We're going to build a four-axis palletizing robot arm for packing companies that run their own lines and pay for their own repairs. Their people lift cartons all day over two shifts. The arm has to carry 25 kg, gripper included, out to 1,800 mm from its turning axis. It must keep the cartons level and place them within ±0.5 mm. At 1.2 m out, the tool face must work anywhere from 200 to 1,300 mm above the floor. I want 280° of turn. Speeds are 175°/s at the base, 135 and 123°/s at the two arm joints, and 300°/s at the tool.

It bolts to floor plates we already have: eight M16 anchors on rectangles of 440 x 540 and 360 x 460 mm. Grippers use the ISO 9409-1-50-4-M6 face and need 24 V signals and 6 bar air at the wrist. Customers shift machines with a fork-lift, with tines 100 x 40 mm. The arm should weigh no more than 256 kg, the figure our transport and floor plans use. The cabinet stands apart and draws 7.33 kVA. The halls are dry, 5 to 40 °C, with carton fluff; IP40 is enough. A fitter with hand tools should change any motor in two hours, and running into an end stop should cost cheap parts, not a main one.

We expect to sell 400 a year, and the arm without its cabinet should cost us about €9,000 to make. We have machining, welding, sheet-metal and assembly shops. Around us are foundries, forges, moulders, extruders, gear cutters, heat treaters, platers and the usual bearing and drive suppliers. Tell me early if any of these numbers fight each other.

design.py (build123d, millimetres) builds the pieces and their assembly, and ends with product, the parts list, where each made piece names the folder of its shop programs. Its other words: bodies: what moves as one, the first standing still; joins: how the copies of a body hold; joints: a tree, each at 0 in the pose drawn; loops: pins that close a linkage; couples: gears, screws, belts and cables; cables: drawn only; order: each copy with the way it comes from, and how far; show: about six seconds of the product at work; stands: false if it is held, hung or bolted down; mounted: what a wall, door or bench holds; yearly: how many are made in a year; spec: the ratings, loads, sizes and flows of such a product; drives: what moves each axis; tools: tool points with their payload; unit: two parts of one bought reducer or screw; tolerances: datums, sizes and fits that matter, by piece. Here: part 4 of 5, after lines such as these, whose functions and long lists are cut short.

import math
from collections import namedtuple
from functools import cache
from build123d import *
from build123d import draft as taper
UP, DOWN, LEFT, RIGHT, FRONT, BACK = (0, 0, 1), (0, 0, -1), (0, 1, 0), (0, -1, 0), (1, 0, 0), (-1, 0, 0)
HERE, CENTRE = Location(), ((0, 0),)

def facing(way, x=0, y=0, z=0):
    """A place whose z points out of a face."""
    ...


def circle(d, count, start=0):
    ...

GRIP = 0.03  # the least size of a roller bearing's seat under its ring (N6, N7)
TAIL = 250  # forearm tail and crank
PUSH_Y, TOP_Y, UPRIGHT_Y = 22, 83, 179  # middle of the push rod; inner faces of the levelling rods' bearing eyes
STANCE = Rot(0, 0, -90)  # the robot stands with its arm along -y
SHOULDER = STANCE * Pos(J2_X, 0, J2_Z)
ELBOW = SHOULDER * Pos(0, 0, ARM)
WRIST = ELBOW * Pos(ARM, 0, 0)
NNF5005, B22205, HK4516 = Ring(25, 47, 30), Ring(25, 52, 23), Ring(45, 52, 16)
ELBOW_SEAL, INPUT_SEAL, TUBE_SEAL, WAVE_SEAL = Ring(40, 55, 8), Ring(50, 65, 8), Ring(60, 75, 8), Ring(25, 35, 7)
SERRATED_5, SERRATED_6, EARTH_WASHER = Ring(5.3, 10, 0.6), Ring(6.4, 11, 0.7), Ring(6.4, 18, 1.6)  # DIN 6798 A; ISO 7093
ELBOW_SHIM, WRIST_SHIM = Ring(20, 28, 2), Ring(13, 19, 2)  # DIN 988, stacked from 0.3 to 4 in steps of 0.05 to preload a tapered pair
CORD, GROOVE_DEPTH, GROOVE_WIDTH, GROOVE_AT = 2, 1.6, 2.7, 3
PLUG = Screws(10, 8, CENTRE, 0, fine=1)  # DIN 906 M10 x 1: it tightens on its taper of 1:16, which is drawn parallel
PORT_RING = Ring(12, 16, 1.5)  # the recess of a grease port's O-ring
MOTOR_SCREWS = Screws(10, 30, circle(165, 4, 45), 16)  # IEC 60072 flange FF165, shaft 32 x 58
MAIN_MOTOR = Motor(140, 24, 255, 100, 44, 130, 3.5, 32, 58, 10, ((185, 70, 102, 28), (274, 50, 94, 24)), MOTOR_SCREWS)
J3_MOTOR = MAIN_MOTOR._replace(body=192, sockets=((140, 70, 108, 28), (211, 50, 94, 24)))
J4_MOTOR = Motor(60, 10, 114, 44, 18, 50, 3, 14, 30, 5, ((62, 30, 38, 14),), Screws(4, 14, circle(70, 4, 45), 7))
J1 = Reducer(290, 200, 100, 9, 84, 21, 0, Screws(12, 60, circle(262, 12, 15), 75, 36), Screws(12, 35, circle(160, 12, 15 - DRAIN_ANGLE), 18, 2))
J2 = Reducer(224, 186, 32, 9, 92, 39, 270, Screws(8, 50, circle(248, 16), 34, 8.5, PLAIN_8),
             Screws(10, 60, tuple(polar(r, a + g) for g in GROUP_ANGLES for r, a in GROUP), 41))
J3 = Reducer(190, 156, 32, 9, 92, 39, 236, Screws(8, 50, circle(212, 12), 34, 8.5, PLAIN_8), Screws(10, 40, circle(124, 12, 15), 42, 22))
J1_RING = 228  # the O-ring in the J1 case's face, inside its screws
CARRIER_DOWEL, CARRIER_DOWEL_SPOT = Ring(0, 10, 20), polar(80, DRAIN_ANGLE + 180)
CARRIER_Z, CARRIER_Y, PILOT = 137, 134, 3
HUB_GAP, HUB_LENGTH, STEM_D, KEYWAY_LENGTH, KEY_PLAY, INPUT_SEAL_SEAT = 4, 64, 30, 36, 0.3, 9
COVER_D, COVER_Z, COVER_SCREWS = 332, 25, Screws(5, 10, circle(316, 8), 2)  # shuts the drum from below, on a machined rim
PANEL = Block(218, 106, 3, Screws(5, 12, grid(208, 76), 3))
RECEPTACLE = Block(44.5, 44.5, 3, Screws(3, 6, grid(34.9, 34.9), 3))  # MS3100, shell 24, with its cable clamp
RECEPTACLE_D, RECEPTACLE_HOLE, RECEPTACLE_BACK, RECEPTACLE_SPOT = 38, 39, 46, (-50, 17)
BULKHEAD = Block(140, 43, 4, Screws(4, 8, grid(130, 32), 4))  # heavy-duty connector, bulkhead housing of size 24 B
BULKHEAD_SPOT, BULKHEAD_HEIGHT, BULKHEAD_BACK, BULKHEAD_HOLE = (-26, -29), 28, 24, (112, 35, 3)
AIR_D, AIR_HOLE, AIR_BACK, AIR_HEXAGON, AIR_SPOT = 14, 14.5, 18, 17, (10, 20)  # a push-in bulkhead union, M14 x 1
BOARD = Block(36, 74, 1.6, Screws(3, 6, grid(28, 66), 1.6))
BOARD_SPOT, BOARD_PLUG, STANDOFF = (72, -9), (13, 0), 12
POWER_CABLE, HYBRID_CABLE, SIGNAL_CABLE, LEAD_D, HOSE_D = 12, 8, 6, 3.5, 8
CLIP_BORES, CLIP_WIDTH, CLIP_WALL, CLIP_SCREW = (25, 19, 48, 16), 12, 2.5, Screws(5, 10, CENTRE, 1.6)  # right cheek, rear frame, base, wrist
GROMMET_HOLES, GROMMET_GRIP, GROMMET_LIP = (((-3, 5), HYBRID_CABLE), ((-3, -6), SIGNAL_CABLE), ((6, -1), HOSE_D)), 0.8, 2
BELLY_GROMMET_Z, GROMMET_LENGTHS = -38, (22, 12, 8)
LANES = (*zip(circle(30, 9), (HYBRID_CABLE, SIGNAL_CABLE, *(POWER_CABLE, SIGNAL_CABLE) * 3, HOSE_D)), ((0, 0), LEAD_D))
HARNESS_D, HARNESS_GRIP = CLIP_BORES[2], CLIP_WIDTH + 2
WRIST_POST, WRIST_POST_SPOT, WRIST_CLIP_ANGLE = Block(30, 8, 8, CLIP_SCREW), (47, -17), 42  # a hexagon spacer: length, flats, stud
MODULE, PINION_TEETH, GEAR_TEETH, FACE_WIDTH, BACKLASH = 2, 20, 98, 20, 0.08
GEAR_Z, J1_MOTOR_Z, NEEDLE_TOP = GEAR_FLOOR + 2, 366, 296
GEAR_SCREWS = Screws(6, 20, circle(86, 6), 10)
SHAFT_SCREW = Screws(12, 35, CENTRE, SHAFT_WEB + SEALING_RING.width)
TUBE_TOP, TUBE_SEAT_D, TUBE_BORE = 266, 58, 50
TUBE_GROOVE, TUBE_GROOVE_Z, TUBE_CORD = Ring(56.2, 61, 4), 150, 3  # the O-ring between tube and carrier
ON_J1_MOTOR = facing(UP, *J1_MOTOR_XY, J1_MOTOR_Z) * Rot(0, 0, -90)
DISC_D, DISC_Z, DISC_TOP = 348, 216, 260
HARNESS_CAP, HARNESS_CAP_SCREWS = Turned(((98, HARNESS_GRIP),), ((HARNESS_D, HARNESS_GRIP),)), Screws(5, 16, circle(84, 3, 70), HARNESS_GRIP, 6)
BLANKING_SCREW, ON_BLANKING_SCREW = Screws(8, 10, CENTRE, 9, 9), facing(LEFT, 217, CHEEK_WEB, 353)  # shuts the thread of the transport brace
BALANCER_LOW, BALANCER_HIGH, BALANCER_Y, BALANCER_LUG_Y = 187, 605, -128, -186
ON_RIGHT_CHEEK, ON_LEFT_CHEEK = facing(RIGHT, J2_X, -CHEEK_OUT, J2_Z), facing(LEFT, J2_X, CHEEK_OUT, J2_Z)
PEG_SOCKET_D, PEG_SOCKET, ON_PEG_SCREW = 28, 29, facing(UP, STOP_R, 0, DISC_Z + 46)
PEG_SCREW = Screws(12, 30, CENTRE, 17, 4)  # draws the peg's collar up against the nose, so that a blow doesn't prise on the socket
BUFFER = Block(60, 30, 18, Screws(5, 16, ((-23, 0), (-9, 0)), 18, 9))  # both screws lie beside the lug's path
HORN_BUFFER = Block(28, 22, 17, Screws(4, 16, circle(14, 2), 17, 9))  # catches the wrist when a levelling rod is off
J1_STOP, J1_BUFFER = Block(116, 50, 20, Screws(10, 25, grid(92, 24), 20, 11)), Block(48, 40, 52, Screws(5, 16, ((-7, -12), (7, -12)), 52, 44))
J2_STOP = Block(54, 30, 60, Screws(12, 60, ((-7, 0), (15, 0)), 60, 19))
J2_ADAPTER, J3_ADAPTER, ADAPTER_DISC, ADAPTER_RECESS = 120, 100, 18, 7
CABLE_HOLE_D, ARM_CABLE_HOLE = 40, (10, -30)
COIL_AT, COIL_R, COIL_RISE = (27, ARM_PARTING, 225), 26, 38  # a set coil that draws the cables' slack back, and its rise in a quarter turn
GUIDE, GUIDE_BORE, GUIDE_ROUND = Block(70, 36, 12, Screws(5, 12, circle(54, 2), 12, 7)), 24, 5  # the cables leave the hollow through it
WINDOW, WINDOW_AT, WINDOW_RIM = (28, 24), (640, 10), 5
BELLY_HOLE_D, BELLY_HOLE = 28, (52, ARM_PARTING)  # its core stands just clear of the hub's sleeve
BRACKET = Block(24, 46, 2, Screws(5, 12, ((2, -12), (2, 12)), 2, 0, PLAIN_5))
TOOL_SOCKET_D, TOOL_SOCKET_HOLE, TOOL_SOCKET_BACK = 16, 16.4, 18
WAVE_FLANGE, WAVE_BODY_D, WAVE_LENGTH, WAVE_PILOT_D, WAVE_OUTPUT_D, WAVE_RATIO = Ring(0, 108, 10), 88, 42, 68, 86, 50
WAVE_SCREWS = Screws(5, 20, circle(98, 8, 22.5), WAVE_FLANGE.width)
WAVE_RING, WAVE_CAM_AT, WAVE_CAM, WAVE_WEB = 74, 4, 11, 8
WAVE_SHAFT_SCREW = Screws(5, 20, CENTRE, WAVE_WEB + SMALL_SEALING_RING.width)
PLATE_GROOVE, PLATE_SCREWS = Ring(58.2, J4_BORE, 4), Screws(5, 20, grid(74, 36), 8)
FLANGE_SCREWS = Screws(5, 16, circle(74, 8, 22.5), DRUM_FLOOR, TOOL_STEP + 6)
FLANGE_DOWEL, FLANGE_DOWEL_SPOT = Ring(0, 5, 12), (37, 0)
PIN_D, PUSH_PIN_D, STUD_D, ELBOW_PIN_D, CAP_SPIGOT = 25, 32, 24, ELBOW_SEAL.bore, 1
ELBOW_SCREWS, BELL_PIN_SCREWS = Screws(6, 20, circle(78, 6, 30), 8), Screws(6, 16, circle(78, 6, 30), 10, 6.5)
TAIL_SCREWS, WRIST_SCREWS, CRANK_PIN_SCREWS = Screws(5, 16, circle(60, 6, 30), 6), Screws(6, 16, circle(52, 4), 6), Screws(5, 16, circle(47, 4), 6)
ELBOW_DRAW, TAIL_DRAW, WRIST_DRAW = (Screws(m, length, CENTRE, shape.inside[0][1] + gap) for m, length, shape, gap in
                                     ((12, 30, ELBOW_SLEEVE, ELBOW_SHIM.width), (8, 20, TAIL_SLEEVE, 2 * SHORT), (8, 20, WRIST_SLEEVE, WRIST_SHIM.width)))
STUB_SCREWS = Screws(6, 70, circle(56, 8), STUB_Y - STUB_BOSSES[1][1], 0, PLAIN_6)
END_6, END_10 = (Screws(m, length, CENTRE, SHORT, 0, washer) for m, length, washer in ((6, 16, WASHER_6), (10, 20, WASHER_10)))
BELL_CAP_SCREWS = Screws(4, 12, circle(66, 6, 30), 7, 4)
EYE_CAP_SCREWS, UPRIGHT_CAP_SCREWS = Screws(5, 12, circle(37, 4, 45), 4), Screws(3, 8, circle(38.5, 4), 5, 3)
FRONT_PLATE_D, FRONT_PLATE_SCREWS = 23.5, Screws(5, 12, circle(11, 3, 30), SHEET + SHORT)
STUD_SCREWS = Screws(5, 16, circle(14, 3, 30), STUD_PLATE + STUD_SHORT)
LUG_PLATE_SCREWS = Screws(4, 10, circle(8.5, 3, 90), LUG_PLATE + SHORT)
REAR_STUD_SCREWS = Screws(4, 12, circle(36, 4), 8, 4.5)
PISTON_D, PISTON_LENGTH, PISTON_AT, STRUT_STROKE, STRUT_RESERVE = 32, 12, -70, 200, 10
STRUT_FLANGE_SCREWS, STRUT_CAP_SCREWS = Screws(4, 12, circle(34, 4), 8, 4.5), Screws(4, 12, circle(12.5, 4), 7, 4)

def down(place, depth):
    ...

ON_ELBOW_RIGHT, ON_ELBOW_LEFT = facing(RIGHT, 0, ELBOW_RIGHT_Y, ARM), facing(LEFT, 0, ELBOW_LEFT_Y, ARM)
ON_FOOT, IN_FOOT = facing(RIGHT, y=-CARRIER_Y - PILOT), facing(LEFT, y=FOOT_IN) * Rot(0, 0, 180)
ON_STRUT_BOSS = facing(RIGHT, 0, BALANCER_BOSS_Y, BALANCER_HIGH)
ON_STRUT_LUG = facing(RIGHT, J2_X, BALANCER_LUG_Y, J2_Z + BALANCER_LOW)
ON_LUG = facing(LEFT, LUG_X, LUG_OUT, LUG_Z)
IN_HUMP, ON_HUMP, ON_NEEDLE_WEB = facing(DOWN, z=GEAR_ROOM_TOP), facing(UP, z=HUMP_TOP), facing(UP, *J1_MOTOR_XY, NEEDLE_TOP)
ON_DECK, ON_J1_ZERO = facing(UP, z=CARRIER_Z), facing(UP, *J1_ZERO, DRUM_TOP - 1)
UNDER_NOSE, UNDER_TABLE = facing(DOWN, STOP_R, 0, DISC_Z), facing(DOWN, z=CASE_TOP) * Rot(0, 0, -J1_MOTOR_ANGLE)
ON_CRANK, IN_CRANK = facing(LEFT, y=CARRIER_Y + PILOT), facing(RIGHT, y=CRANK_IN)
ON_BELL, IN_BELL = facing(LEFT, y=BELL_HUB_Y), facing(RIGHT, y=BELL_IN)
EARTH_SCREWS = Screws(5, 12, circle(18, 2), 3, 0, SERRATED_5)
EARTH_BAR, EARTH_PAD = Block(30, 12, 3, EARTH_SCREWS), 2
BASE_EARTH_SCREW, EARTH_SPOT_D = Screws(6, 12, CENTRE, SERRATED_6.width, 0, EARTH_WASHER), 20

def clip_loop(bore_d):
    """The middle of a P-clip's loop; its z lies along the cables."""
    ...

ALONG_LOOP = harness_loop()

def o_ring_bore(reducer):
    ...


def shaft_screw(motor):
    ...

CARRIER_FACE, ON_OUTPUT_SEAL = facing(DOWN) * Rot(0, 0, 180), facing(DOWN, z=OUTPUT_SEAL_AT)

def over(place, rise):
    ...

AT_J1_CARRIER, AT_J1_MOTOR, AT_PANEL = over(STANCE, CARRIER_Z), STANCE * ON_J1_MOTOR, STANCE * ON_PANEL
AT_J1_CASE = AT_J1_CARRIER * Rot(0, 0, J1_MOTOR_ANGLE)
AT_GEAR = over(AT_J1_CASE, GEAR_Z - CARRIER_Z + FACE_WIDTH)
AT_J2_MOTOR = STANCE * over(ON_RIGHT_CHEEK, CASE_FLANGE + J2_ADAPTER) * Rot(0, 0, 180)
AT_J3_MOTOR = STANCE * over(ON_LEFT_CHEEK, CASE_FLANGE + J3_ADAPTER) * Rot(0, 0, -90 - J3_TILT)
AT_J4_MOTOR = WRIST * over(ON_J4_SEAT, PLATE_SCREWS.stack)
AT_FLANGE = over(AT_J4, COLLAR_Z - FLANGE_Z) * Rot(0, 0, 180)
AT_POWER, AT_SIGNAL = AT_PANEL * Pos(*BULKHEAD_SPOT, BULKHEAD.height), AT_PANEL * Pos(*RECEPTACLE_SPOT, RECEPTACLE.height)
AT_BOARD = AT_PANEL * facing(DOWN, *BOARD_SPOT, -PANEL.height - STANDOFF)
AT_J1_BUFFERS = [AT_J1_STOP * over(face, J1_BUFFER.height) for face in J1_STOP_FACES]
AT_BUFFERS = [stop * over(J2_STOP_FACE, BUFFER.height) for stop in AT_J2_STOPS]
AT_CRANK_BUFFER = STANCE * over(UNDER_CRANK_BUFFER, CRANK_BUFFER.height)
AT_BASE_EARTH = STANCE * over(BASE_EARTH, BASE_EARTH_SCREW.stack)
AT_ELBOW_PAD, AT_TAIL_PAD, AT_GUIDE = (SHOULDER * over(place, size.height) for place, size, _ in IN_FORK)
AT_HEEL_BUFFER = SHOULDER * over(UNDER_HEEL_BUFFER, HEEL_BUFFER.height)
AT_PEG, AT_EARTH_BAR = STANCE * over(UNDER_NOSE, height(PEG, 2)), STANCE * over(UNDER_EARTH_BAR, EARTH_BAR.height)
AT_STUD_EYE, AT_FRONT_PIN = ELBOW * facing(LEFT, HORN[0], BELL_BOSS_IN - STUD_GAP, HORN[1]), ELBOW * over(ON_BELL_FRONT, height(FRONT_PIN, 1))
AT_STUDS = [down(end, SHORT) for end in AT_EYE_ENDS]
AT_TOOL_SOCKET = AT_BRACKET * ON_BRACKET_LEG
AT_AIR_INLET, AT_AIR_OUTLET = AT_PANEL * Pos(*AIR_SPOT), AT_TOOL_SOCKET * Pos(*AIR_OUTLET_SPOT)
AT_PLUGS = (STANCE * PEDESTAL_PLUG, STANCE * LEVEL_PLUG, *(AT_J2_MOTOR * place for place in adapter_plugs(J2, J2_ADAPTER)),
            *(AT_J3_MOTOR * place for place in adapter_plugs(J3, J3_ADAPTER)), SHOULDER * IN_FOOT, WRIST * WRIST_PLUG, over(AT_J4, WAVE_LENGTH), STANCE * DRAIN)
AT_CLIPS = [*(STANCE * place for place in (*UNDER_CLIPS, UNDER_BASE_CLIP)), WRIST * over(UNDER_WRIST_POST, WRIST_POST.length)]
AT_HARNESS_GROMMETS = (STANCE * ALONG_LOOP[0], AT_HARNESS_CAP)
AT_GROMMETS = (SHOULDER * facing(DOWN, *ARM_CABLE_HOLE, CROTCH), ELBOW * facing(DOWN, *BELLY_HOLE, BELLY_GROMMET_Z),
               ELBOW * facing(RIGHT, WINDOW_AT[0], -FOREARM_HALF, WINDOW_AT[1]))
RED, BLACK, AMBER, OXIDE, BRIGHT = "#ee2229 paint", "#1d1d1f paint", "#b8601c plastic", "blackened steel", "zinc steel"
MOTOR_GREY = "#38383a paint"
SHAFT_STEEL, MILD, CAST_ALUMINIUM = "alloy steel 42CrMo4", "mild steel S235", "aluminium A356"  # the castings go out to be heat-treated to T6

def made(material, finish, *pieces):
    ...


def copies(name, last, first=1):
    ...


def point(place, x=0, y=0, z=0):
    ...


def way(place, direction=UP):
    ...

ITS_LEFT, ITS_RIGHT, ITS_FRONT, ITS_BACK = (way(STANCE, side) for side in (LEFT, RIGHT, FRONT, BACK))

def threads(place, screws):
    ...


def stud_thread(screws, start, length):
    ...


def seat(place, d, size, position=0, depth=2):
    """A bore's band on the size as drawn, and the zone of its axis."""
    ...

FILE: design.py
def drawing(*features, face=None):
    """If a point on the seating face is given, that face and the first feature are the datums."""
    return {"general": "ISO 2768-mK", **({"datums": [face, features[0]["at"]]} if face else {}), "features": list(features)}


def servo(axis, motor, rating, grams):
    """The four parts of a bought servo motor."""
    unit = {"bought": f"{axis} AC servo motor {rating}, thermal protector, multi-turn absolute encoder", "material": "steel"}
    shaft_end = threads(facing(DOWN, z=-motor.shaft), shaft_screw(motor))
    return {f"{axis} motor stator": {**unit, "finish": MOTOR_GREY, "grams": round(0.6 * grams)},
            f"{axis} motor rotor": {**unit, "finish": "steel", "grams": round(0.28 * grams), "threads": shaft_end},
            f"{axis} brake": {**unit, "finish": BRIGHT, "grams": round(0.11 * grams)},
            f"{axis} encoder": {**unit, "finish": "black plastic", "grams": round(0.01 * grams)}}


def cycloidal(axis, reducer, rating, grams, finish):
    """The parts of a bought cycloidal reducer."""
    unit = {"bought": f"cycloidal reducer {rating}, with angular-contact main bearings and output oil seal", "material": "steel", "finish": "steel"}
    gear_seat = threads(Pos(0, 0, GEAR_Z - CARRIER_Z), GEAR_SCREWS) if reducer is J1 else []
    first_stage = {} if reducer is J1 else {f"{axis} crankshaft": {**unit, "grams": 250}}
    return {**first_stage,
            f"{axis} reducer carrier": {**unit, "grams": round(0.42 * grams) - 750 * len(first_stage), "threads": threads(CARRIER_FACE, reducer.carrier_screws)},
            f"{axis} reducer case": {**unit, "finish": finish, "grams": round(0.29 * grams)},
            f"{axis} reducer input": {**unit, "grams": round(0.05 * grams), "threads": gear_seat},
            f"{axis} main bearing": {**unit, "grams": round(0.04 * grams)},
            f"{axis} output seal": {**unit, "material": "rubber NBR", "finish": "black rubber", "grams": 60},
            f"{axis} cycloid disc": {**unit, "grams": round(0.08 * grams)}}


def bearing_pair(name, bought, grams=(0, 0)):
    return {f"{name} bearing {half}": {"bought": bought, "finish": "steel", **({"material": "steel", "grams": mass} if mass else {})}
            for half, mass in zip(("inner", "outer"), grams)}


def seal(size, grams):
    return {"bought": f"shaft seal DIN 3760 {size.bore}x{size.d}x{size.width} NBR", "material": "rubber NBR", "finish": "black rubber", "grams": grams}


def motor_parts(axis):
    return [f"{axis} {part}-1" for part in ("motor stator", "brake", "encoder")]


def case_parts(axis):
    return [f"{axis} reducer case-1", f"{axis} output seal-1", *copies(f"{axis} main bearing", 2)]


def carrier_parts(axis):
    return [f"{axis} reducer carrier-1", *copies(f"{axis} cycloid disc", 2), *copies(f"{axis} crankshaft", 0 if axis == "J1" else 3)]


def hinge(name, on, moves, place, axis=ITS_LEFT, **more):
    return {"name": name, "type": "hinge", "on": on, "moves": moves, "at": point(place), "axis": axis, **more}


def put(names, source=None, travel=80):
    step = {"put": [names] if isinstance(names, str) else names}
    return {**step, "from": source, "travel": travel} if source else step


def put_by(names, *moves):
    """By several moves, from its place outward: forward, left and up."""
    return {"put": names, "path": [way(STANCE, move) for move in moves]}


def put_bearing(name, number, source):
    return put([f"{name} bearing inner-{number}", f"{name} bearing outer-{number}"], source)


def fit_motor(number, place, gear):
    """The gear goes on the shaft at the bench, then the motor into its seal."""
    axis, out, back = f"J{number}", way(place), way(place, DOWN)
    return [put(f"Input seal-{number}", out),
            {"group": f"{axis} motor", "steps": [put([*motor_parts(axis), f"{axis} motor rotor-1"]), put(gear, back),
                                                 put(f"Sealing ring-{number}", back, 120), put(f"Shaft screw-{number}", back, 120)]},
            put(f"@{axis} motor", out, 200), put(copies("Motor screw", 4 * number, 4 * number - 3), out, 320)]


def fit_shoulder(number, reducer, side):
    axis, count = f"J{number}", len(reducer.case_screws.spots)
    return [put(case_parts(axis) + carrier_parts(axis), side, 120), put(f"{axis} O-ring-1", side), put(f"{axis} adapter-1", side),
            put(copies(f"{axis} case washer", count), side, 130), put(copies(f"{axis} case screw", count), side, 180)]


def fit_pair(name, number=1):
    """The first bearing is pressed up to the land; the second by both its rings, up to the spacer."""
    return [put_bearing(name, 2 * number, ITS_RIGHT), put(f"{name} spacer-{number}", ITS_LEFT), put_bearing(name, 2 * number - 1, ITS_LEFT)]


def close_fork(name, side, screws):
    return [put(f"{name} sleeve-1", side), put(f"{name} draw screw-1", side), put(f"{name} cap-1", side), put(screws, side)]

def build_rod(group, rod, eyes, along, fitting):
    """The eyes are welded to the tube before anything goes into them."""
    return {"group": group, "steps": [put(rod), put(eyes[0], [-v for v in along]), put(eyes[1], along), *fitting]}


def fit_stud(number, name):
    return [put(name, ITS_LEFT), put(f"Stud plate-{number}", ITS_RIGHT, 20), put(copies("Stud screw, thread lock", 3 * number, 3 * number - 2), ITS_RIGHT, 20)]


def plate_parts(number):
    return [f"Stud plate-{number}", *copies("Stud screw, thread lock", 3 * number, 3 * number - 2)]


def stud_parts(number, name, pair):
    end = [f"Eye washer-{number - 1}", f"Eye end screw-{number - 1}"] if number > 1 else ["Lug plate-1", *copies("Lug plate screw", 3)]
    return [STUDS[number - 1], *end, *copies(f"{name} bearing inner", 2 * pair, 2 * pair - 1), f"{name} spacer-{pair}"]


def fit_buffer(name, place, pair):
    return [put(name, way(place), 30), put(copies("Buffer screw", 2 * pair, 2 * pair - 1), way(place), 50)]


CLIPS = ("Large cable clip-1", "Small cable clip-1", "Base cable clip-1", "Wrist cable clip-1")
EYES = ("Upright eye-1", "Upright eye-2", "Stud eye-1", "Rod eye-1")
STUDS = ("Short stud-1", "Rear stud-1", "Horn stud-1")
SCREWS = {
    "J1 stop screw": J1_STOP.screws, "Buffer screw": BUFFER.screws, "Plate screw": PANEL.screws, "Connector screw": RECEPTACLE.screws,
    "Board screw": BOARD.screws, "J1 carrier screw": J1.carrier_screws, "J1 case screw": J1.case_screws, "Gear screw": GEAR_SCREWS,
    "Peg screw": PEG_SCREW, "Earth screw": EARTH_SCREWS, "Motor screw": MOTOR_SCREWS, "Shaft screw": SHAFT_SCREW,
    "J2 case screw": J2.case_screws, "J2 stop screw": J2_STOP.screws, "J3 case screw": J3.case_screws, "J3 carrier screw": J3.carrier_screws,
    "Crank pin screw": CRANK_PIN_SCREWS, "Crank end screw": END_10, "J2 carrier screw": J2.carrier_screws, "Stub screw": STUB_SCREWS,
    "Strut screw": STRUT_CAP_SCREWS, "Elbow screw": ELBOW_SCREWS, "Bell pin screw, thread lock": BELL_PIN_SCREWS, "Tail screw": TAIL_SCREWS,
    "Bell end screw": END_10, "Bell cap screw": BELL_CAP_SCREWS, "Stud screw, thread lock": STUD_SCREWS, "Eye end screw": END_6,
    "Eye cap screw": EYE_CAP_SCREWS, "Wrist screw": WRIST_SCREWS, "Horn buffer screw": HORN_BUFFER.screws, "Bracket screw": BRACKET.screws,
    "J4 motor screw": J4_MOTOR.screws, "J4 case screw": WAVE_SCREWS, "Flange screw": FLANGE_SCREWS, "Clip screw": CLIP_SCREW,
    "Base earth screw": BASE_EARTH_SCREW, "Power connector screw": BULKHEAD.screws, "Blanking screw": BLANKING_SCREW, "Elbow draw screw": ELBOW_DRAW,
    "Tail draw screw": TAIL_DRAW, "Wrist draw screw": WRIST_DRAW, "Front plate screw, thread lock": FRONT_PLATE_SCREWS,
    "Motor plate screw": PLATE_SCREWS, "J4 shaft screw": WAVE_SHAFT_SCREW, "Cover screw": COVER_SCREWS, "Harness cap screw": HARNESS_CAP_SCREWS,
    "Guide screw": GUIDE.screws, "Rear stud screw": REAR_STUD_SCREWS, "Lug plate screw": LUG_PLATE_SCREWS,
}
J1_RATIO, J2_RATIO, J3_RATIO = J1.lobes, 121, 141


def run(body, place, *spots):
    return [(body, Vector(point(place, *spot)), None) for spot in spots]


def plug(body, place, spot=(0, 0), sense=-1):
    """A cable's end on a socket whose z points out of it."""
    return [(body, Vector(point(place, *spot)), Vector(way(place)) * sense)]


def motor_socket(place, motor, index):
    z, _, tip, _ = motor.sockets[index]
    return place * facing(FRONT, tip - 3, 0, z)


def cable(d, stations):
    spots = [spot for _, spot, _ in stations]
    headings = [fixed or ((spots[k + 1] - spot).normalized() + (spot - spots[k - 1]).normalized()).normalized() for k, (_, spot, fixed) in enumerate(stations)]
    return {"d": d, "finish": "black rubber",
            "through": [[body, [round(v, 1) for v in spot], [round(v, 3) for v in heading]] for (body, spot, _), heading in zip(stations, headings)]}


BEHIND_POWER, BEHIND_SIGNAL = AT_POWER * facing(DOWN, z=-BULKHEAD_BACK), AT_SIGNAL * facing(DOWN, z=-RECEPTACLE_BACK)
BEHIND_UNION, MODULES, EARTH_TERMINAL, AIR_LANE = facing(DOWN, z=-AIR_BACK), (7, -37, -7, 37), (-51, 8), 8
IN_BOX = {1: [(-137, 66, 45)], 3: [(-142, 74, 81)], 5: [(-130, 58, 90)], 7: [(-122, 10, 89)], AIR_LANE: [(-137, 10, 67)]}  # past the power cables
IN_WRIST_CLIP = ((-4, 0.3), (0, -5.2), (4, 0.3))


def up_the_tube(lane):
    """One lane of the harness: through the base's grommet, round the drum, up the tube and through the turntable's grommet."""
    low, high = AT_HARNESS_GROMMETS
    places = (("base", down(low, HARNESS_GRIP + GROMMET_LIP)), *(("base", STANCE * place) for place in ALONG_LOOP),
              ("turntable", down(high, HARNESS_GRIP + GROMMET_LIP)), ("turntable", high))
    return [plug(body, place, LANES[lane][0], 1)[0] for body, place in places]


def from_base(lane):
    """From the connector plate: the last of the nine lanes carries air, the other even ones power, odd ones signals."""
    if lane == AIR_LANE:
        start = AT_AIR_INLET * BEHIND_UNION
    else:
        start = BEHIND_SIGNAL * Pos(*circle(13, 4, 45)[lane // 2]) if lane % 2 else BEHIND_POWER * Pos(MODULES[lane // 2], 0)
    return [*plug("base", start, sense=1), *run("base", STANCE, *IN_BOX.get(lane, ())), *up_the_tube(lane)]


def to_motor(lane, place, motor, before, clip, spot, after):
    """From the tube through one of the two clips to a large motor."""
    gripped = plug("turntable", AT_CLIPS[clip] * clip_loop(CLIP_BORES[clip]), spot)
    return cable(SIGNAL_CABLE if lane % 2 else POWER_CABLE, [*from_base(lane), *run("turntable", STANCE, *before), *gripped, *run("turntable", STANCE, *after),
                                                             *plug("turntable", motor_socket(place, motor, lane % 2))])


def to_wrist(strand, lane, socket, bow, *spots):
    """Up the lower arm's hollow in a coil that pays out for the elbow, along the forearm's hollow, and from its window in a bow to the wrist's clip."""
    (x, y), d = GROMMET_HOLES[strand]

    def through(body, k, sense):
        return [plug(body, down(AT_GROMMETS[k], z), (x, y), sense)[0] for z in (0, GROMMET_LENGTHS[k] + GROMMET_LIP)[::-sense]]

    slant, beside = Rot(-math.degrees(math.atan2(COIL_R * math.pi / 2, COIL_RISE)), 0, 0), Pos(x, -y, -x)
    coil = [plug("lower arm", SHOULDER * Pos(COIL_AT) * Rot(0, 0, 90 * k - 120 * strand - 100) * Pos(COIL_R, 0, COIL_RISE * k) * slant, sense=1)[0]
            for k in range(strand % 2, 8)]
    guided = [plug("lower arm", down(AT_GUIDE, z), (-y, -x), 1)[0] for z in (GUIDE.height, GUIDE_ROUND)]
    gripped = [plug("wrist", over(AT_CLIPS[3] * clip_loop(CLIP_BORES[3]), z), IN_WRIST_CLIP[strand], 1)[0] for z in (-HARNESS_GRIP / 2, HARNESS_GRIP / 2)]
    return cable(d, [*from_base(lane), *run("turntable", STANCE * beside, (54 + x, -15, 356 - x), (160, -30, 440)), *through("lower arm", 0, -1),
                     *coil, *guided, *through("forearm", 1, -1),
                     *run("forearm", ELBOW * beside, (140, 0, 45)),
                     *run("forearm", ELBOW, (330, 8 + 2 * (x - y), 32 + y - x), (520, 14 + x, 18 + y), (606, 10 + x, WINDOW_AT[1] + y)),
                     *through("forearm", 2, 1), *run("forearm", WRIST, bow), *gripped, *run("wrist", WRIST, *spots), *plug("wrist", socket)])


# Supply, all from the cabinet, which is left out: servo bus 320 V DC, 25 A, from three-phase 230 V; brakes and tool 24 V, 5 A; encoders 5 V, 1 A.
# Backup: 3.6 V, 0.4 mA, from the battery board to the encoders' pins of the signal connector.
# J1, J2, J3: servo channels 1 to 3 (13, 13 and 9 A rated; 39, 39 and 27 A for 3 s) each pass a module of three 40 A, 690 V contacts.
#   With brake outputs 1 to 3 (1 A each) they run in a power cable each, 4 x 2.5 + 2 x 0.5 mm2, which such a peak warms by 4 K.
#   Encoder, backup and thermal protector run in a signal cable each, 4 x 2 x 0.14 mm2, to the same channel.
# J4: servo channel 4 (2.8 A, 8.4 A at peak) has a module of 16 A, 500 V contacts. It shares one hybrid cable with brake output 4 (0.3 A), encoder
#   and thermal protector. In the base its signal pairs branch off to the signal connector; it is drawn whole to the power connector
# Brakes: the four pairs have an eight-pole module to themselves.
# Tool: 24 V and six inputs and outputs run from the I/O board to the tool socket, 8 x 0.25 mm2. Air at 6 bar runs beside them in a
#   polyurethane hose, 8 x 5, from the connector plate to the union by the tool socket; the valves sit on the gripper.
# The cabinet's breaker and drives protect every circuit.
# Earth: a 4 mm2 lead from the connector frame's own earth contact to the base's earth screw, a second on to the turntable's earth plate,
#   and a core to each motor.
# The stop buttons on cabinet and pendant, and the gate switch, open both contactors of the servo bus and drop all four brakes.
CABLES = [
    to_motor(4, AT_J1_MOTOR, MAIN_MOTOR, [(17, -44, 366)], 0, (0, -6.2), [(-8, -242, 472), (-39, -250, 515)]),
    to_motor(5, AT_J1_MOTOR, MAIN_MOTOR, [(32, -61, 367)], 0, (8.5, 0), [(5, -214, 496), (-25, -224, 558)]),
    to_motor(6, AT_J2_MOTOR, MAIN_MOTOR, [(34, -93, 366)], 0, (0, 6.2), [(38, -348, 448), (20, -468, 476)]),
    to_motor(7, AT_J2_MOTOR, MAIN_MOTOR, [(28, -100, 340)], 0, (-8.5, 0), [(32, -298, 440), (52, -509, 507)]),
    to_motor(2, AT_J3_MOTOR, J3_MOTOR, [(11, 36, 330), (9, 157, 345)], 1, (0, 3.2), [(49, 282, 548), (63, 382, 627)]),
    to_motor(3, AT_J3_MOTOR, J3_MOTOR, [(2, 53, 324), (-3, 122, 340)], 1, (0, -6.2), [(8, 254, 502), (80, 422, 580)]),
    to_wrist(0, 0, motor_socket(AT_J4_MOTOR, J4_MOTOR, 0), (-85, -112, 14), (93, -103, -30), (93, -75, 37), (80, -19, 27)),
    to_wrist(1, 1, AT_TOOL_SOCKET * facing(DOWN, z=-TOOL_SOCKET_BACK), (-85, -118, 4)),
    to_wrist(2, AIR_LANE, AT_AIR_OUTLET * BEHIND_UNION, (-80, -106, 0), (65, -90, -77)),
    cable(LEAD_D, [*plug("base", over(AT_BOARD, BOARD.height), BOARD_PLUG, 1), *run("base", AT_PANEL, (20, 0, -76)), *plug("base", BEHIND_SIGNAL)]),
    cable(LEAD_D, [*plug("base", BEHIND_POWER, EARTH_TERMINAL, 1), *run("base", STANCE, (-176, 63, 76)),
                   *plug("base", AT_BASE_EARTH * facing(BACK, -EARTH_WASHER.d / 2, 0, LEAD_D))]),
    cable(LEAD_D, [*plug("base", AT_BASE_EARTH * facing(RIGHT, 0, -EARTH_WASHER.d / 2, LEAD_D), sense=1), *run("base", STANCE, (-108, 52, 82)),
                   *up_the_tube(9), *run("turntable", STANCE, (35, -84, 340), (-1, -177, 342)),
                   *plug("turntable", AT_EARTH_BAR * facing(FRONT, EARTH_BAR.length / 2, 0, LEAD_D / 2))]),
]

product = {
    "name": "Four-axis palletizing robot arm, 25 kg, 1800 mm",
    "yearly": 400,
    "pieces": {
        **made("cast iron", BLACK, "Base"),
        **made("ductile iron", RED, "Turntable"),  # EN-GJS-500-7
        **made("ductile iron", BLACK, "Crank", "Bell crank"),
        **made(CAST_ALUMINIUM, RED, "Lower arm", "Forearm", "Wrist housing"),
        **made(CAST_ALUMINIUM, BLACK, "J2 adapter", "J3 adapter"),
        **made(SHAFT_STEEL, OXIDE, "Bell crank pin", "Tail pin", "Wrist pin", "Elbow sleeve", "Tail sleeve", "Wrist sleeve", "Crank pin", "Stub shaft",
               "Front pin", "Short stud", "Rear stud", "Horn stud", "Strut pin", "Strut stud", "Stop peg"),
        **made(SHAFT_STEEL, "steel", "Centre gear", "Eye spacer", "Upright spacer", "Front spacer", "Bell spacer"),
        **made("case-hardening steel 16MnCr5", "steel", "J1 pinion"),
        **made("structural steel S355", BLACK, "Rod eye", "Upright eye", "Stud eye", "Push rod eye", "Levelling rod", "Push rod"),
        **made(MILD, OXIDE, "J1 stop", "J2 stop", "Load plate", "Strut cap", "Cable tube", "Tool flange", "Bell crank cap", "Eye cap",
               "Upright cap", "Elbow cap", "Tail cap", "Wrist cap", "Motor plate", "Lug plate"),
        **made(MILD, BRIGHT, "Stud plate", "Front plate"),
        **made(MILD, BLACK, "Connector plate", "Socket bracket", "Earth plate"),
        **made("aluminium 5052-H32", "aluminium", "Base cover"),
        **made("acetal (POM)", "black plastic", "Dust ring", "Tube liner", "Harness cap", "Cable guide"),
        **made("TPU", AMBER, "Buffer", "Crank buffer", "Heel buffer", "Horn buffer"),  # all buffers are cast polyurethane plate, 95 Shore A
        **made("TPU", "#d0301e plastic", "Elbow buffer", "Tail buffer"),
        **made("TPU", "#4a2c16 plastic", "J1 buffer"),
        **made("FR4", "green", "Battery board"),
        **servo("J1", MAIN_MOTOR, "3 kW, 10 N m, 3000 rpm, 24 V brake 16 N m", 14500),
        **servo("J2", MAIN_MOTOR, "3 kW, 10 N m, 3000 rpm, 24 V brake 16 N m", 14500),
        **servo("J3", J3_MOTOR, "2 kW, 6.4 N m, 3000 rpm, 24 V brake 16 N m", 10500),
        **servo("J4", J4_MOTOR, "400 W, 1.27 N m, 3000 rpm, 24 V brake 1.5 N m", 1700),
        **cycloidal("J1", J1, f"hollow 290, ratio {J1_RATIO}, 1200 N m", 23000, "steel"),
        **cycloidal("J2", J2, f"two-stage 270, ratio {J2_RATIO}, 1400 N m", 19000, OXIDE),
        **cycloidal("J3", J3, f"two-stage 236, ratio {J3_RATIO}, 1000 N m", 14000, OXIDE),
        **{f"J4 {part}": {"bought": f"sealed strain wave reducer unit, size 25, ratio {WAVE_RATIO}", "material": "steel", "finish": "steel", "grams": grams, "threads": tapped}
           for part, grams, tapped in (("circular spline", 600, []), ("crossed roller bearing", 170, []), ("wave generator", 180, []),
                                       ("flexspline", 550, threads(Pos(0, 0, WAVE_LENGTH), FLANGE_SCREWS) + threads(Pos(0, 0, WAVE_LENGTH), PLUG)))},
        "Balancer barrel": {"bought": f"gas traction spring 39/20 with bushed eyes, stroke {STRUT_STROKE}, 2500 N", "material": "steel", "finish": BLACK, "grams": 1100},
        "Balancer rod": {"bought": f"gas traction spring 39/20 with bushed eyes, stroke {STRUT_STROKE}, 2500 N", "material": "steel", "finish": "chrome", "grams": 1100},
        **bearing_pair("Elbow", "tapered roller bearing 32006 X, 30x55x17", (85, 85)),
        **bearing_pair("Wrist", "tapered roller bearing 32004 X, 20x42x15", (50, 50)),
        **bearing_pair("Stub", "sealed spherical roller bearing BS2-2205-2RS/C4, 25x52x23", (70, 180)),
        **bearing_pair("Push rod", "sealed double-row cylindrical roller bearing NNF 5005, 25x47x30, static rating 65 kN", (65, 165)),
        **bearing_pair("Bell", "BEARING 6005"),
        **bearing_pair("Eye", "BEARING 6902"),
        **bearing_pair("Upright", "BEARING 6002"),
        **bearing_pair("Front", "BEARING 6804"),
        "Pinion needle bearing": {"bought": "drawn cup needle roller bearing HK 4516, 45x52x16", "material": "steel", "finish": "steel", "grams": 46},
        "Tube seal": seal(TUBE_SEAL, 22), "Input seal": seal(INPUT_SEAL, 17), "Elbow seal": seal(ELBOW_SEAL, 15), "J4 input seal": seal(WAVE_SEAL, 6),
        **{f"{name} O-ring": {"bought": f"ORING {bore_d}x{cord}"} for name, bore_d, cord in (
            ("J1", J1_RING, CORD), ("J2", o_ring_bore(J2), CORD), ("J3", o_ring_bore(J3), CORD), ("J4", WAVE_RING, CORD),
            ("Port", PORT_RING.bore, CORD), ("Tube", TUBE_GROOVE.bore, TUBE_CORD), ("Plate", PLATE_GROOVE.bore, TUBE_CORD))},
        # class 12.9 in zinc flake, all but the earth screws set with medium thread lock
        **{name: {"bought": f"ISO4762 M{screws.m}x{screws.length}", "finish": BRIGHT} for name, screws in SCREWS.items()},
        "Upright cap screw": {"bought": f"ISO4762 M{UPRIGHT_CAP_SCREWS.m}x{UPRIGHT_CAP_SCREWS.length}", "finish": OXIDE},
        **{f"{name} washer": {"bought": f"ISO7089 M{m}", "finish": BRIGHT} for name, m in (("J2 case", 8), ("J3 case", 8), ("Stub", 6), ("Bracket", 5))},
        **{f"{name} washer": {"bought": kind, "material": "steel", "finish": BRIGHT, "grams": grams} for name, kind, grams in (
            ("Eye", "hardened washer DIN 6340 M6", 5), ("Crank", "hardened washer DIN 6340 M10", 16), ("Bell", "hardened washer DIN 6340 M10", 16),
            ("Earth", "large washer ISO 7093 M6", 3), ("Base serrated", "serrated lock washer DIN 6798 A M6", 0.4), ("Serrated", "serrated lock washer DIN 6798 A M5", 0.3))},
        **{f"{name} shim": {"bought": f"stack of shim rings DIN 988 {size.bore}x{size.d}", "material": "steel", "finish": "steel", "grams": grams}
           for name, size, grams in (("Elbow", ELBOW_SHIM, 5), ("Wrist", WRIST_SHIM, 2))},
        "Carrier dowel": {"bought": f"hardened diamond locating pin {CARRIER_DOWEL.d}x{CARRIER_DOWEL.width}", "material": "steel", "finish": "steel", "grams": 10},
        "Flange dowel": {"bought": f"ISO2338 {FLANGE_DOWEL.d}x{FLANGE_DOWEL.width}"},
        "Strut clip": {"bought": "retaining washer (E-clip) DIN 6799, size 15", "material": "spring steel", "finish": OXIDE, "grams": 4},
        "Sealing ring": {"bought": "sealing washer DIN 7603 A12x18", "material": "copper", "finish": "copper", "grams": 2},
        "J4 sealing ring": {"bought": "sealing washer DIN 7603 A5x9", "material": "copper", "finish": "copper", "grams": 0.4},
        **{f"{name} cable clip": {"bought": f"rubber-lined cable clamp DIN 3016, {bore_d} x {CLIP_WIDTH}", "material": "steel", "finish": BLACK, "grams": grams}
           for name, bore_d, grams in zip(("Large", "Small", "Base", "Wrist"), CLIP_BORES, (12, 12, 24, 10))},
        "Harness grommet": {"bought": f"slit grommet for ten cables, {HARNESS_D}", "material": "rubber NBR", "finish": "black rubber", "grams": 28},
        "Wrist post": {"bought": f"hexagon spacer M5 x {WRIST_POST.length}, male-female", "material": "steel", "finish": BRIGHT, "grams": 12,
                       "threads": [*threads(HERE, CLIP_SCREW), stud_thread(CLIP_SCREW, WRIST_POST.length, WRIST_POST.height)]},
        **{f"{name} grommet": {"bought": f"slit grommet for three cables, {size}", "material": "rubber NBR", "finish": "black rubber", "grams": grams}
           for name, size, grams in (("Arm", CABLE_HOLE_D, 38), ("Elbow", BELLY_HOLE_D, 9), ("Window", f"{WINDOW[0]} x {WINDOW[1]}", 8))},
        "Grease plug": {"bought": "taper pipe plug DIN 906 M10x1, hexagon socket", "material": "steel", "finish": BRIGHT, "grams": 4,
                        "threads": [stud_thread(PLUG, 0, PLUG.length)]},  # set with thread sealant; a nipple takes its place for greasing
        "Standoff": {"bought": "hexagon spacer M3 x 12, male-female", "material": "brass", "finish": "brass", "grams": 2,
                     "threads": [*threads(HERE, BOARD.screws._replace(spots=CENTRE)), stud_thread(BOARD.screws, STANDOFF, PANEL.height)]},
        "Power connector": {"bought": "keyed modular heavy-duty power connector, bulkhead 24 B: 9 poles 40 A 690 V, 14 poles 16 A, earth contact",
                            "material": "aluminium", "finish": MOTOR_GREY, "grams": 380},
        "Signal connector": {"bought": "keyed signal receptacle shell 24 with cable clamp, 43 poles, 5 A", "material": "aluminium", "finish": MOTOR_GREY, "grams": 60},
        "Tool socket": {"bought": "keyed panel socket M16, 8 poles, 24 V 5 A", "material": "PA6", "finish": "#1f5a36 plastic", "grams": 12,
                        "threads": [{"male": True, "d": TOOL_SOCKET_D, "pitch": 1, "from": [0, 0, 0], "to": [0, 0, -10]}]},
        "Air union": {"bought": "push-in bulkhead union M14x1 for 8 mm air hose, 10 bar", "material": "brass", "finish": "chrome", "grams": 22,
                      "threads": [{"male": True, "d": AIR_D, "pitch": 1, "from": [0, 0, 0], "to": [0, 0, -12]}]},
        **{f"{name} nut": {"bought": f"panel nut M{d}x1", "material": "brass", "finish": "chrome", "grams": 3,
                           "threads": [{"male": False, "d": d, "pitch": 1, "from": [0, 0, 0], "to": [0, 0, -4]}]} for name, d in (("Socket", TOOL_SOCKET_D), ("Air", AIR_D))},
    },
    "bodies": {
        "base": ["Base-1"],
        "turntable": ["Turntable-1", "Tube seal-1", "Stop peg-1", "Peg screw-1", "Earth plate-1", *copies("Earth screw", 2), *copies("Grease plug", 5),
                      *CLIPS[:2], *copies("Clip screw", 2), *copies("Serrated washer", 2), "Blanking screw-1", "Pinion needle bearing-1",
                      *(part for axis, reducer in (("J1", J1), ("J2", J2), ("J3", J3))
                        for part in (*motor_parts(axis), *case_parts(axis), f"{axis} O-ring-1", *copies(f"{axis} case screw", len(reducer.case_screws.spots)))),
                      *copies("Motor screw", 12), *copies("Input seal", 3), "J2 adapter-1", "J3 adapter-1", *copies("J2 stop", 2), *copies("J2 stop screw", 4),
                      *copies("J2 case washer", 16), *copies("J3 case washer", 12), *copies("Buffer", 2), *copies("Buffer screw", 8, 5),
                      "Crank buffer-1", *copies("Buffer screw", 14, 13), "Strut pin-1", "Strut clip-1", *copies("Strut screw", 4), *stud_parts(1, "Upright", 1), *plate_parts(1),
                      "Harness cap-1", *copies("Harness cap screw", 3), "Harness grommet-2"],
        "centre gear": ["Centre gear-1", "J1 reducer input-1", *copies("Gear screw", 6)],
        "J1 rotor": ["J1 motor rotor-1", "J1 pinion-1", "Shaft screw-1", "Sealing ring-1"],
        "J2 rotor": ["J2 motor rotor-1", "J2 reducer input-1", "Shaft screw-2", "Sealing ring-2"],
        "J3 rotor": ["J3 motor rotor-1", "J3 reducer input-1", "Shaft screw-3", "Sealing ring-3"],
        "J4 rotor": ["J4 motor rotor-1", "J4 wave generator-1", "J4 shaft screw-1", "J4 sealing ring-1"],
        "lower arm": ["Lower arm-1", *carrier_parts("J2"), *copies("Load plate", 3), *copies("J2 carrier screw", 21), "Port O-ring-1", "Grease plug-6", "Arm grommet-1",
                      "Stub shaft-1", *copies("Stub screw", 8), *copies("Stub washer", 8), "Stub bearing inner-1",
                      "Elbow buffer-1", "Tail buffer-1", *copies("Buffer screw", 12, 9), "Cable guide-1", *copies("Guide screw", 2),
                      "Strut stud-1", "Strut cap-1", *copies("Strut screw", 12, 5), "Bell crank pin-1", *copies("Bell pin screw, thread lock", 6),
                      *copies("Elbow bearing inner", 2), "Elbow shim-1", "Elbow sleeve-1", "Elbow draw screw-1", "Elbow cap-1", *copies("Elbow screw", 6),
                      *copies("Bell bearing inner", 2), "Bell spacer-1", "Bell washer-1", "Bell end screw-1"],
        "crank": ["Crank-1", *carrier_parts("J3"), *copies("J3 carrier screw", 12), "Stub bearing outer-1", "Crank pin-1", *copies("Crank pin screw", 4),
                  "Crank washer-1", "Crank end screw-1", "Push rod bearing inner-1", "Heel buffer-1", *copies("Buffer screw", 16, 15)],
        "push rod": ["Push rod-1", *copies("Push rod eye", 2), *copies("Push rod bearing outer", 2)],
        "forearm": ["Forearm-1", *copies("Elbow bearing outer", 2), *copies("Elbow seal", 2), "Elbow grommet-1", "Window grommet-1",
                    "Tail pin-1", "Push rod bearing inner-2", "Tail sleeve-1", "Tail draw screw-1", "Tail cap-1", *copies("Tail screw", 12),
                    *copies("Wrist bearing outer", 2), *copies("Dust ring", 2)],
        "bell crank": ["Bell crank-1", *copies("Bell bearing outer", 2), "Bell crank cap-1", *copies("Bell cap screw", 6), *stud_parts(2, "Upright", 2),
                       *copies("Rear stud screw", 4), "Front pin-1",
                       *copies("Eye cap screw", 8, 5), *copies("Front bearing inner", 2), "Front spacer-1", "Front plate-1", *copies("Front plate screw, thread lock", 3)],
        "upright rod": ["Levelling rod-1", *EYES[:2], *copies("Upright bearing outer", 4), "Upright cap-1", *copies("Upright cap screw", 4)],
        "top rod": ["Levelling rod-2", *EYES[2:], *copies("Front bearing outer", 2), *copies("Eye bearing outer", 2), "Eye cap-1", *copies("Eye cap screw", 4)],
        "wrist": ["Wrist housing-1", "Wrist pin-1", *copies("Wrist bearing inner", 2), "Wrist shim-1", "Wrist sleeve-1", "Wrist draw screw-1", "Wrist cap-1",
                  *copies("Wrist screw", 8), *stud_parts(3, "Eye", 1), *plate_parts(2), "Horn buffer-1", *copies("Horn buffer screw", 2), "Grease plug-7",
                  "Wrist post-1", CLIPS[3], "Clip screw-4", *copies("Bracket washer", 2),
                  "Socket bracket-1", *copies("Bracket screw", 2), "Tool socket-1", "Socket nut-1", "Air union-2", "Air nut-2",
                  *motor_parts("J4"), *copies("J4 motor screw", 4), "Motor plate-1", *copies("Motor plate screw", 4), "J4 input seal-1", "Plate O-ring-1",
                  "J4 circular spline-1", "J4 crossed roller bearing-1", "J4 O-ring-1", *copies("J4 case screw", 8)],
        "flange": ["Tool flange-1", "J4 flexspline-1", *copies("Flange screw", 8), "Flange dowel-1", "Grease plug-8"],
        "balancer rod": ["Balancer rod-1"],
        "balancer barrel": ["Balancer barrel-1"],
    },
    "joins": [
        # seals are drawn at their seats' size, without the 0.3 of rubber that grips
        *([a, b, "press"] for a, b in (
            ("Cable tube-1", "Base-1"), ("Tube seal-1", "Turntable-1"), ("Pinion needle bearing-1", "Turntable-1"), ("J4 input seal-1", "Motor plate-1"),
            *zip(copies("Input seal", 3), ("Turntable-1", "J2 adapter-1", "J3 adapter-1")),
            ("Arm grommet-1", "Lower arm-1"), ("Elbow grommet-1", "Forearm-1"), ("Window grommet-1", "Forearm-1"),
            ("Tube liner-1", "Cable tube-1"), ("Harness grommet-2", "Harness cap-1"),
            ("Carrier dowel-1", "Base-1"), ("Flange dowel-1", "Tool flange-1"), ("Stub bearing inner-1", "Stub shaft-1"),
            *((name, "Forearm-1") for piece in ("Elbow bearing outer", "Elbow seal", "Wrist bearing outer", "Dust ring") for name in copies(piece, 2)),
            *zip(copies("Bell bearing outer", 2), ["Bell crank-1"] * 2), *zip(copies("Front bearing outer", 2), ["Stud eye-1"] * 2),
            *zip(copies("Push rod bearing outer", 2), copies("Push rod eye", 2)),
            *zip(copies("Eye bearing outer", 2), ["Rod eye-1"] * 2), *((f"Upright bearing outer-{k + 1}", EYES[k // 2]) for k in range(4)))),
        ["Strut clip-1", "Strut pin-1", "snap"],
        ["Harness grommet-1", CLIPS[2], "clamp"],
        # TIG welds, made in a length jig; the eyes are bored afterwards
        *([eye, "Push rod-1", "weld"] for eye in copies("Push rod eye", 2)),
        *([eye, f"Levelling rod-{k // 2 + 1}", "weld"] for k, eye in enumerate(EYES)),
    ],
    "joints": [
        hinge("J1", "base", "turntable", AT_J1_CASE, UP, range=[-155, 155]),
        hinge("J2", "turntable", "lower arm", SHOULDER, ITS_RIGHT, range=[-70, 30]),
        # J3 is the elbow's angle, set from the shoulder by crank and push rod. The controller also keeps J2 + J3, the forearm's slope,
        # between -100 and +30 degrees, a little short of the crank's two buffers; "after" stands for this coupled limit
        hinge("J3", "lower arm", "forearm", ELBOW, ITS_RIGHT, range=[-62, 70], after={"J2": -40}),
        hinge("wrist pivot", "forearm", "wrist", WRIST),
        hinge("J4", "wrist", "flange", AT_FLANGE, UP, range=[-360, 360]),
        hinge("crank", "turntable", "crank", SHOULDER * ON_CRANK, ITS_RIGHT),
        hinge("crank pin", "crank", "push rod", SHOULDER * Pos(-TAIL, PUSH_Y, 0)),
        hinge("bell pivot", "lower arm", "bell crank", ELBOW * IN_BELL),
        hinge("lug pin", "turntable", "upright rod", AT_STUDS[0]),
        hinge("bell front pin", "bell crank", "top rod", AT_STUD_EYE),
        hinge("strut pin", "turntable", "balancer rod", SHOULDER * Pos(0, BALANCER_Y, BALANCER_LOW)),
        {"name": "strut stroke", "type": "slide", "on": "balancer rod", "moves": "balancer barrel", "at": point(SHOULDER, 0, BALANCER_Y, BALANCER_HIGH),
         "axis": UP, "range": [-STRUT_RESERVE, STRUT_STROKE - STRUT_RESERVE]},
        hinge("centre gear", "turntable", "centre gear", AT_GEAR, UP),
        hinge("J1 rotor", "turntable", "J1 rotor", AT_J1_MOTOR, UP),
        hinge("J2 rotor", "turntable", "J2 rotor", AT_J2_MOTOR, ITS_RIGHT),
        hinge("J3 rotor", "turntable", "J3 rotor", AT_J3_MOTOR, ITS_RIGHT),
        hinge("J4 rotor", "wrist", "J4 rotor", AT_J4_MOTOR, UP),
    ],
    "loops": [
        {"between": ["push rod", "forearm"], "at": point(ELBOW, -TAIL, PUSH_Y), "axis": ITS_LEFT},
        {"between": ["upright rod", "bell crank"], "at": point(AT_STUDS[1]), "axis": ITS_LEFT},
        {"between": ["top rod", "wrist"], "at": point(AT_STUDS[2]), "axis": ITS_LEFT},
        {"between": ["balancer barrel", "lower arm"], "at": point(SHOULDER, 0, BALANCER_Y, BALANCER_HIGH), "axis": ITS_LEFT},
    ],
    "couples": [
        {"follows": "centre gear", "drive": "J1", "ratio": J1_RATIO, "between": ["J1 reducer input-1", "J1 reducer carrier-1"], "unit": True},
        {"follows": "J1 rotor", "drive": "centre gear", "ratio": -GEAR_TEETH / PINION_TEETH, "between": ["J1 pinion-1", "Centre gear-1"]},
        {"follows": "J2 rotor", "drive": "J2", "ratio": J2_RATIO, "between": ["J2 reducer input-1", "J2 reducer carrier-1"], "unit": True},
        {"follows": "J3 rotor", "drive": "crank", "ratio": J3_RATIO, "between": ["J3 reducer input-1", "J3 reducer carrier-1"], "unit": True},
        {"follows": "J4 rotor", "drive": "J4", "ratio": -WAVE_RATIO, "between": ["J4 wave generator-1", "J4 flexspline-1"], "unit": True},
    ],
    # motor torque times ratio, less the gearing's losses and within the reducer's rating; J3's motor turns the crank
    "drives": [
        {"joint": "J1", "by": ["J1 motor stator-1", "J1 motor rotor-1"], "rated": 820, "peak": 2300, "speed": 175, "brake": True},
        {"joint": "J2", "by": ["J2 motor stator-1", "J2 motor rotor-1"], "rated": 1000, "peak": 2800, "speed": 135, "brake": True},
        {"joint": "J3", "by": ["J3 motor stator-1", "J3 motor rotor-1"], "rated": 720, "peak": 2000, "speed": 123, "brake": True, "with": "J2"},
        {"joint": "J4", "by": ["J4 motor stator-1", "J4 motor rotor-1"], "rated": 39, "peak": 98, "speed": 300, "brake": True},
    ],
    "tools": [{"on": "Tool flange-1", "at": point(AT_FLANGE), "payload_kg": 25}],
    "cables": CABLES,
    "order": [
        put("Base-1"), put("Cable tube-1", UP), put("Tube liner-1", UP, 170),
        put("Tube O-ring-1", UP, 140), put("Carrier dowel-1", UP), put("Grease plug-9", way(AT_PLUGS[8]), 20),
        put("Base serrated washer-1", DOWN), put("Earth washer-1", DOWN), put("Base earth screw-1", DOWN),
        put("J1 stop-1", UP), put(copies("J1 stop screw", 4), UP, 100), *fit_buffer("J1 buffer-1", AT_J1_BUFFERS[0], 1), *fit_buffer("J1 buffer-2", AT_J1_BUFFERS[1], 2),
        {"group": "turntable", "steps": [put("Turntable-1"), put("Tube seal-1", DOWN), put("Pinion needle bearing-1", UP, 100), put("Blanking screw-1", ITS_LEFT)]},

        {"group": "waist", "steps": [
            put([*case_parts("J1"), *carrier_parts("J1"), "J1 reducer input-1"]), put("J1 O-ring-1", UP), put("Centre gear-1", UP), put(copies("Gear screw", 6), UP),
            put("@turntable", UP), put(copies("J1 case screw", 12), DOWN, 120), put("Stop peg-1", DOWN), put("Peg screw-1", UP), put("Port O-ring-2", DOWN)]},
        put("@waist", UP, 160), put(copies("J1 carrier screw", 12), DOWN, 60),
        {"group": "base clip", "steps": [put(CLIPS[2]), put("Harness grommet-1", way(AT_HARNESS_GROMMETS[0], DOWN), 30)]},
        put("@base clip", DOWN, 100), put("Clip screw-3", DOWN, 100),
        {"group": "harness cap", "steps": [put("Harness cap-1"), put("Harness grommet-2", DOWN, 30)]},
        put_by(["@harness cap"], (0, 0, 50), (25, 25, 0), (0, 0, 400)), put(copies("Harness cap screw", 3), UP, 40),
        put("Grease plug-1", way(AT_PLUGS[0]), 20), put("Grease plug-2", way(AT_PLUGS[1]), 20),
        put("Earth plate-1", ITS_RIGHT), put(copies("Serrated washer", 2), ITS_RIGHT), put(copies("Earth screw", 2), ITS_RIGHT),
        *(put(name, way(place), 20) for k, place in enumerate(AT_CLIPS[:2]) for name in (CLIPS[k], f"Clip screw-{k + 1}")),
        put(copies("J2 stop", 2), ITS_LEFT, 40), put(copies("J2 stop screw", 4), ITS_LEFT, 90),
        *fit_buffer("Buffer-1", AT_BUFFERS[0], 3), *fit_buffer("Buffer-2", AT_BUFFERS[1], 4), *fit_buffer("Crank buffer-1", AT_CRANK_BUFFER, 7),
        *fit_stud(1, STUDS[0]),
        *fit_shoulder(3, J3, ITS_LEFT), put(copies("Grease plug", 5, 4), ITS_LEFT, 130),
        build_rod("push rod", "Push rod-1", copies("Push rod eye", 2), UP, [put_bearing("Push rod", 1, ITS_LEFT), put_bearing("Push rod", 2, ITS_RIGHT)]),
        {"group": "stub", "steps": [put("Stub shaft-1"), put_bearing("Stub", 1, ITS_LEFT)]},
        {"group": "crank", "steps": [put("Crank-1"), put("Crank pin-1", ITS_LEFT, 140), put(copies("Crank pin screw", 4), ITS_LEFT),
                                     *fit_buffer("Heel buffer-1", AT_HEEL_BUFFER, 8)]},
        put_by(["@crank"], (0, -25, 0), (0, 0, 400)), put(copies("J3 carrier screw", 12), ITS_RIGHT, 70), put("@stub", ITS_RIGHT, 50),
        put("@push rod", ITS_RIGHT, 40), put("Crank washer-1", ITS_RIGHT, 20), put("Crank end screw-1", ITS_RIGHT, 30),
        {"group": "lower arm", "steps": [
            put("Lower arm-1"), put("Grease plug-6", ITS_LEFT, 30), put("Arm grommet-1", DOWN, 40),
            *fit_buffer("Elbow buffer-1", AT_ELBOW_PAD, 5), *fit_buffer("Tail buffer-1", AT_TAIL_PAD, 6), put("Cable guide-1", UP), put(copies("Guide screw", 2), UP)]},
        put("@lower arm", UP, 400),
        put("Port O-ring-1", ITS_RIGHT), *fit_shoulder(2, J2, ITS_RIGHT), put("Grease plug-3", ITS_RIGHT, 130),
        # the screws inside the foot's fork are tightened through its open front, with an angle nutrunner
        put(copies("Load plate", 3), ITS_LEFT, 20), put(copies("J2 carrier screw", 21), ITS_LEFT, 65),
        put(copies("Stub washer", 8), ITS_RIGHT, 20), put(copies("Stub screw", 8), ITS_RIGHT),
        put("Strut stud-1", ITS_RIGHT), put(copies("Strut screw", 8, 5), ITS_RIGHT),
        put_by(["Balancer barrel-1", "Balancer rod-1"], (0, -20, 0), (200, 0, 0)),
        put("Strut pin-1", ITS_RIGHT, 90), put(copies("Strut screw", 4), ITS_RIGHT), put("Strut clip-1", ITS_FRONT, 30),
        put("Strut cap-1", ITS_RIGHT), put(copies("Strut screw", 12, 9), ITS_RIGHT),
        *fit_motor(1, AT_J1_MOTOR, "J1 pinion-1"), *fit_motor(2, AT_J2_MOTOR, "J2 reducer input-1"), *fit_motor(3, AT_J3_MOTOR, "J3 reducer input-1"),
        {"group": "forearm", "steps": [
            put("Forearm-1"), put("Elbow grommet-1", DOWN, 30), put("Window grommet-1", ITS_RIGHT, 30),
            *(step for k, side in ((1, ITS_RIGHT), (2, ITS_LEFT))
              for step in (put_bearing("Elbow", k, side), put(f"Elbow seal-{k}", side), put_bearing("Wrist", k, side), put(f"Dust ring-{k}", side)))]},
        put("@forearm", UP, 150),
        put("Bell crank pin-1", ITS_LEFT, 190), put(copies("Bell pin screw, thread lock", 6), ITS_LEFT),
        put("Elbow shim-1", ITS_RIGHT), *close_fork("Elbow", ITS_RIGHT, copies("Elbow screw", 6)),
        put("Tail pin-1", ITS_RIGHT), put(copies("Tail screw", 6), ITS_RIGHT), *close_fork("Tail", ITS_LEFT, copies("Tail screw", 12, 7)),
        {"group": "motor plate", "steps": [put("Motor plate-1"), put("J4 input seal-1", UP), put("Plate O-ring-1", DOWN)]},
        {"group": "J4 motor", "steps": [put([*motor_parts("J4"), "J4 motor rotor-1"]), put("@motor plate", DOWN), put(copies("J4 motor screw", 4), UP, 150),
                                        put("J4 wave generator-1", DOWN), put("J4 sealing ring-1", DOWN), put("J4 shaft screw-1", DOWN)]},
        {"group": "tool flange", "steps": [put("Tool flange-1"), put("Flange dowel-1", UP)]},
        {"group": "wrist", "steps": [
            put("Wrist housing-1"), *fit_stud(2, STUDS[2]), put("Horn buffer-1", ITS_BACK), put(copies("Horn buffer screw", 2), ITS_BACK), put("Grease plug-7", ITS_FRONT),
            put("J4 O-ring-1", DOWN), put(["J4 circular spline-1", "J4 crossed roller bearing-1", "J4 flexspline-1"], DOWN), put(copies("J4 case screw", 8), DOWN),
            put_by(["@J4 motor"], (0, 0, 73), (30, -150, 0)), put(copies("Motor plate screw", 4), UP, 150),
            put("@tool flange", DOWN), put(copies("Flange screw", 8), DOWN), put("Grease plug-8", DOWN),
            put("Socket bracket-1", ITS_RIGHT), put(copies("Bracket washer", 2), ITS_RIGHT), put(copies("Bracket screw", 2), ITS_RIGHT),
            put("Tool socket-1", ITS_FRONT), put("Socket nut-1", ITS_BACK, 30),
            put("Air union-2", ITS_FRONT), put("Air nut-2", ITS_BACK, 30), put("Wrist post-1", ITS_RIGHT)]},
        put("@wrist", ITS_FRONT, 120), put("Wrist pin-1", ITS_RIGHT, 150), put(copies("Wrist screw", 4), ITS_RIGHT), put(CLIPS[3], ITS_RIGHT), put("Clip screw-4", ITS_RIGHT),
        put("Wrist shim-1", ITS_LEFT), *close_fork("Wrist", ITS_LEFT, copies("Wrist screw", 8, 5)),
        build_rod("top rod", "Levelling rod-2", EYES[2:], ITS_FRONT, fit_pair("Front") + fit_pair("Eye")), put("@top rod", ITS_LEFT, 40),
        {"group": "bell crank", "steps": [put("Bell crank-1"), *fit_pair("Bell"), put(STUDS[1], ITS_LEFT), put(copies("Rear stud screw", 4), ITS_LEFT)]},
        put("@bell crank", ITS_LEFT), put("Bell washer-1", ITS_LEFT), put("Bell end screw-1", ITS_LEFT), put("Bell crank cap-1", ITS_LEFT), put(copies("Bell cap screw", 6), ITS_LEFT),
        put("Front pin-1", ITS_LEFT), put(copies("Eye cap screw", 8, 5), ITS_LEFT),
        put("Front plate-1", ITS_RIGHT, 20), put(copies("Front plate screw, thread lock", 3), ITS_RIGHT, 20),
        build_rod("upright rod", "Levelling rod-1", EYES[:2], UP, fit_pair("Upright", 1) + fit_pair("Upright", 2)), put("@upright rod", ITS_LEFT, 40),
        put("Lug plate-1", ITS_LEFT, 30), put(copies("Lug plate screw", 3), ITS_LEFT, 40),
        put(copies("Eye washer", 2), ITS_LEFT, 30), put(copies("Eye end screw", 2), ITS_LEFT, 40), put(["Upright cap-1", "Eye cap-1"], ITS_LEFT),
        put(copies("Upright cap screw", 4) + copies("Eye cap screw", 4), ITS_LEFT),
        {"group": "connector plate", "steps": [
            put("Connector plate-1"), put("Air union-1", way(AT_PANEL)), put("Air nut-1", way(AT_BOARD)), put(["Power connector-1", "Signal connector-1"], way(AT_PANEL)),
            put(copies("Power connector screw", 4) + copies("Connector screw", 4), way(AT_PANEL)),
            put(copies("Standoff", 4), way(AT_BOARD)), put("Battery board-1", way(AT_BOARD)), put(copies("Board screw", 4), way(AT_BOARD))]},
        put("@connector plate", way(AT_PANEL)), put(copies("Plate screw", 4), way(AT_PANEL)), put("Base cover-1", DOWN, 40), put(copies("Cover screw", 8), DOWN, 40),
    ],
    "show": [
        {"move": {"J1": -70, "J2": -35, "J3": 5, "J4": 70}, "seconds": 1.4},
        {"move": {"J2": 5, "J3": 5}, "seconds": 0.9},
        {"move": {"J1": 90, "J4": -180}, "seconds": 1.6},
        {"move": {"J2": -58, "J3": 30}, "seconds": 1.1},
        {"move": {"J2": 10, "J3": -25}, "seconds": 1},
        {"move": {"J1": 0, "J2": 0, "J3": 0, "J4": 0}, "seconds": 1.2},
    ],
    "tolerances": {
        "Base": drawing(seat(over(ON_DECK, PILOT), J1.carrier_d, "H8"), seat(ON_DECK, TUBE_SEAT_D, "H6", 0.03), face=point(ON_DECK, TUBE_SEAT_D)),
        "Turntable": drawing(
            seat(facing(DOWN, z=DISC_Z), J1.case_d, "H7"), seat(ON_RIGHT_CHEEK, J2.case_d, "H6", 0.025), seat(ON_LEFT_CHEEK, J3.case_d, "H6", 0.025),
            seat(ON_J1_MOTOR, MAIN_MOTOR.spigot_d, "H7", 0.04), seat(ON_NEEDLE_WEB, HK4516.d - GRIP, "H6", 0.04), seat(IN_HUMP, TUBE_SEAL.d, "H8", 0.15),
            seat(UNDER_NOSE, PEG_SOCKET_D, "H8"), seat(ON_LUG, STUD_D, "H7", 0.15), seat(ON_STRUT_LUG, STUD_D, "H7"), face=point(UNDER_TABLE, J1_RING / 2)),
        **{f"{axis} adapter": drawing(seat(facing(DOWN, z=-length), reducer.case_d, "H8"), seat(HERE, MAIN_MOTOR.spigot_d, "H8", 0.05),
                                      seat(down(HERE, HUB_GAP), INPUT_SEAL.d, "H8", 0.05), face=[reducer.case_d / 2 + 3, 0, -length])
           for axis, reducer, length in (("J2", J2, J2_ADAPTER), ("J3", J3, J3_ADAPTER))},
        "Lower arm": drawing(seat(ON_FOOT, J2.carrier_d, "H7"), seat(ON_ELBOW_RIGHT, ELBOW_PIN_D, "H7", 0.03), seat(ON_ELBOW_LEFT, ELBOW_PIN_D, "H7", 0.03),
                             seat(ON_STRUT_BOSS, STUD_D, "H7"), face=point(ON_FOOT, 20, 0, -PILOT)),
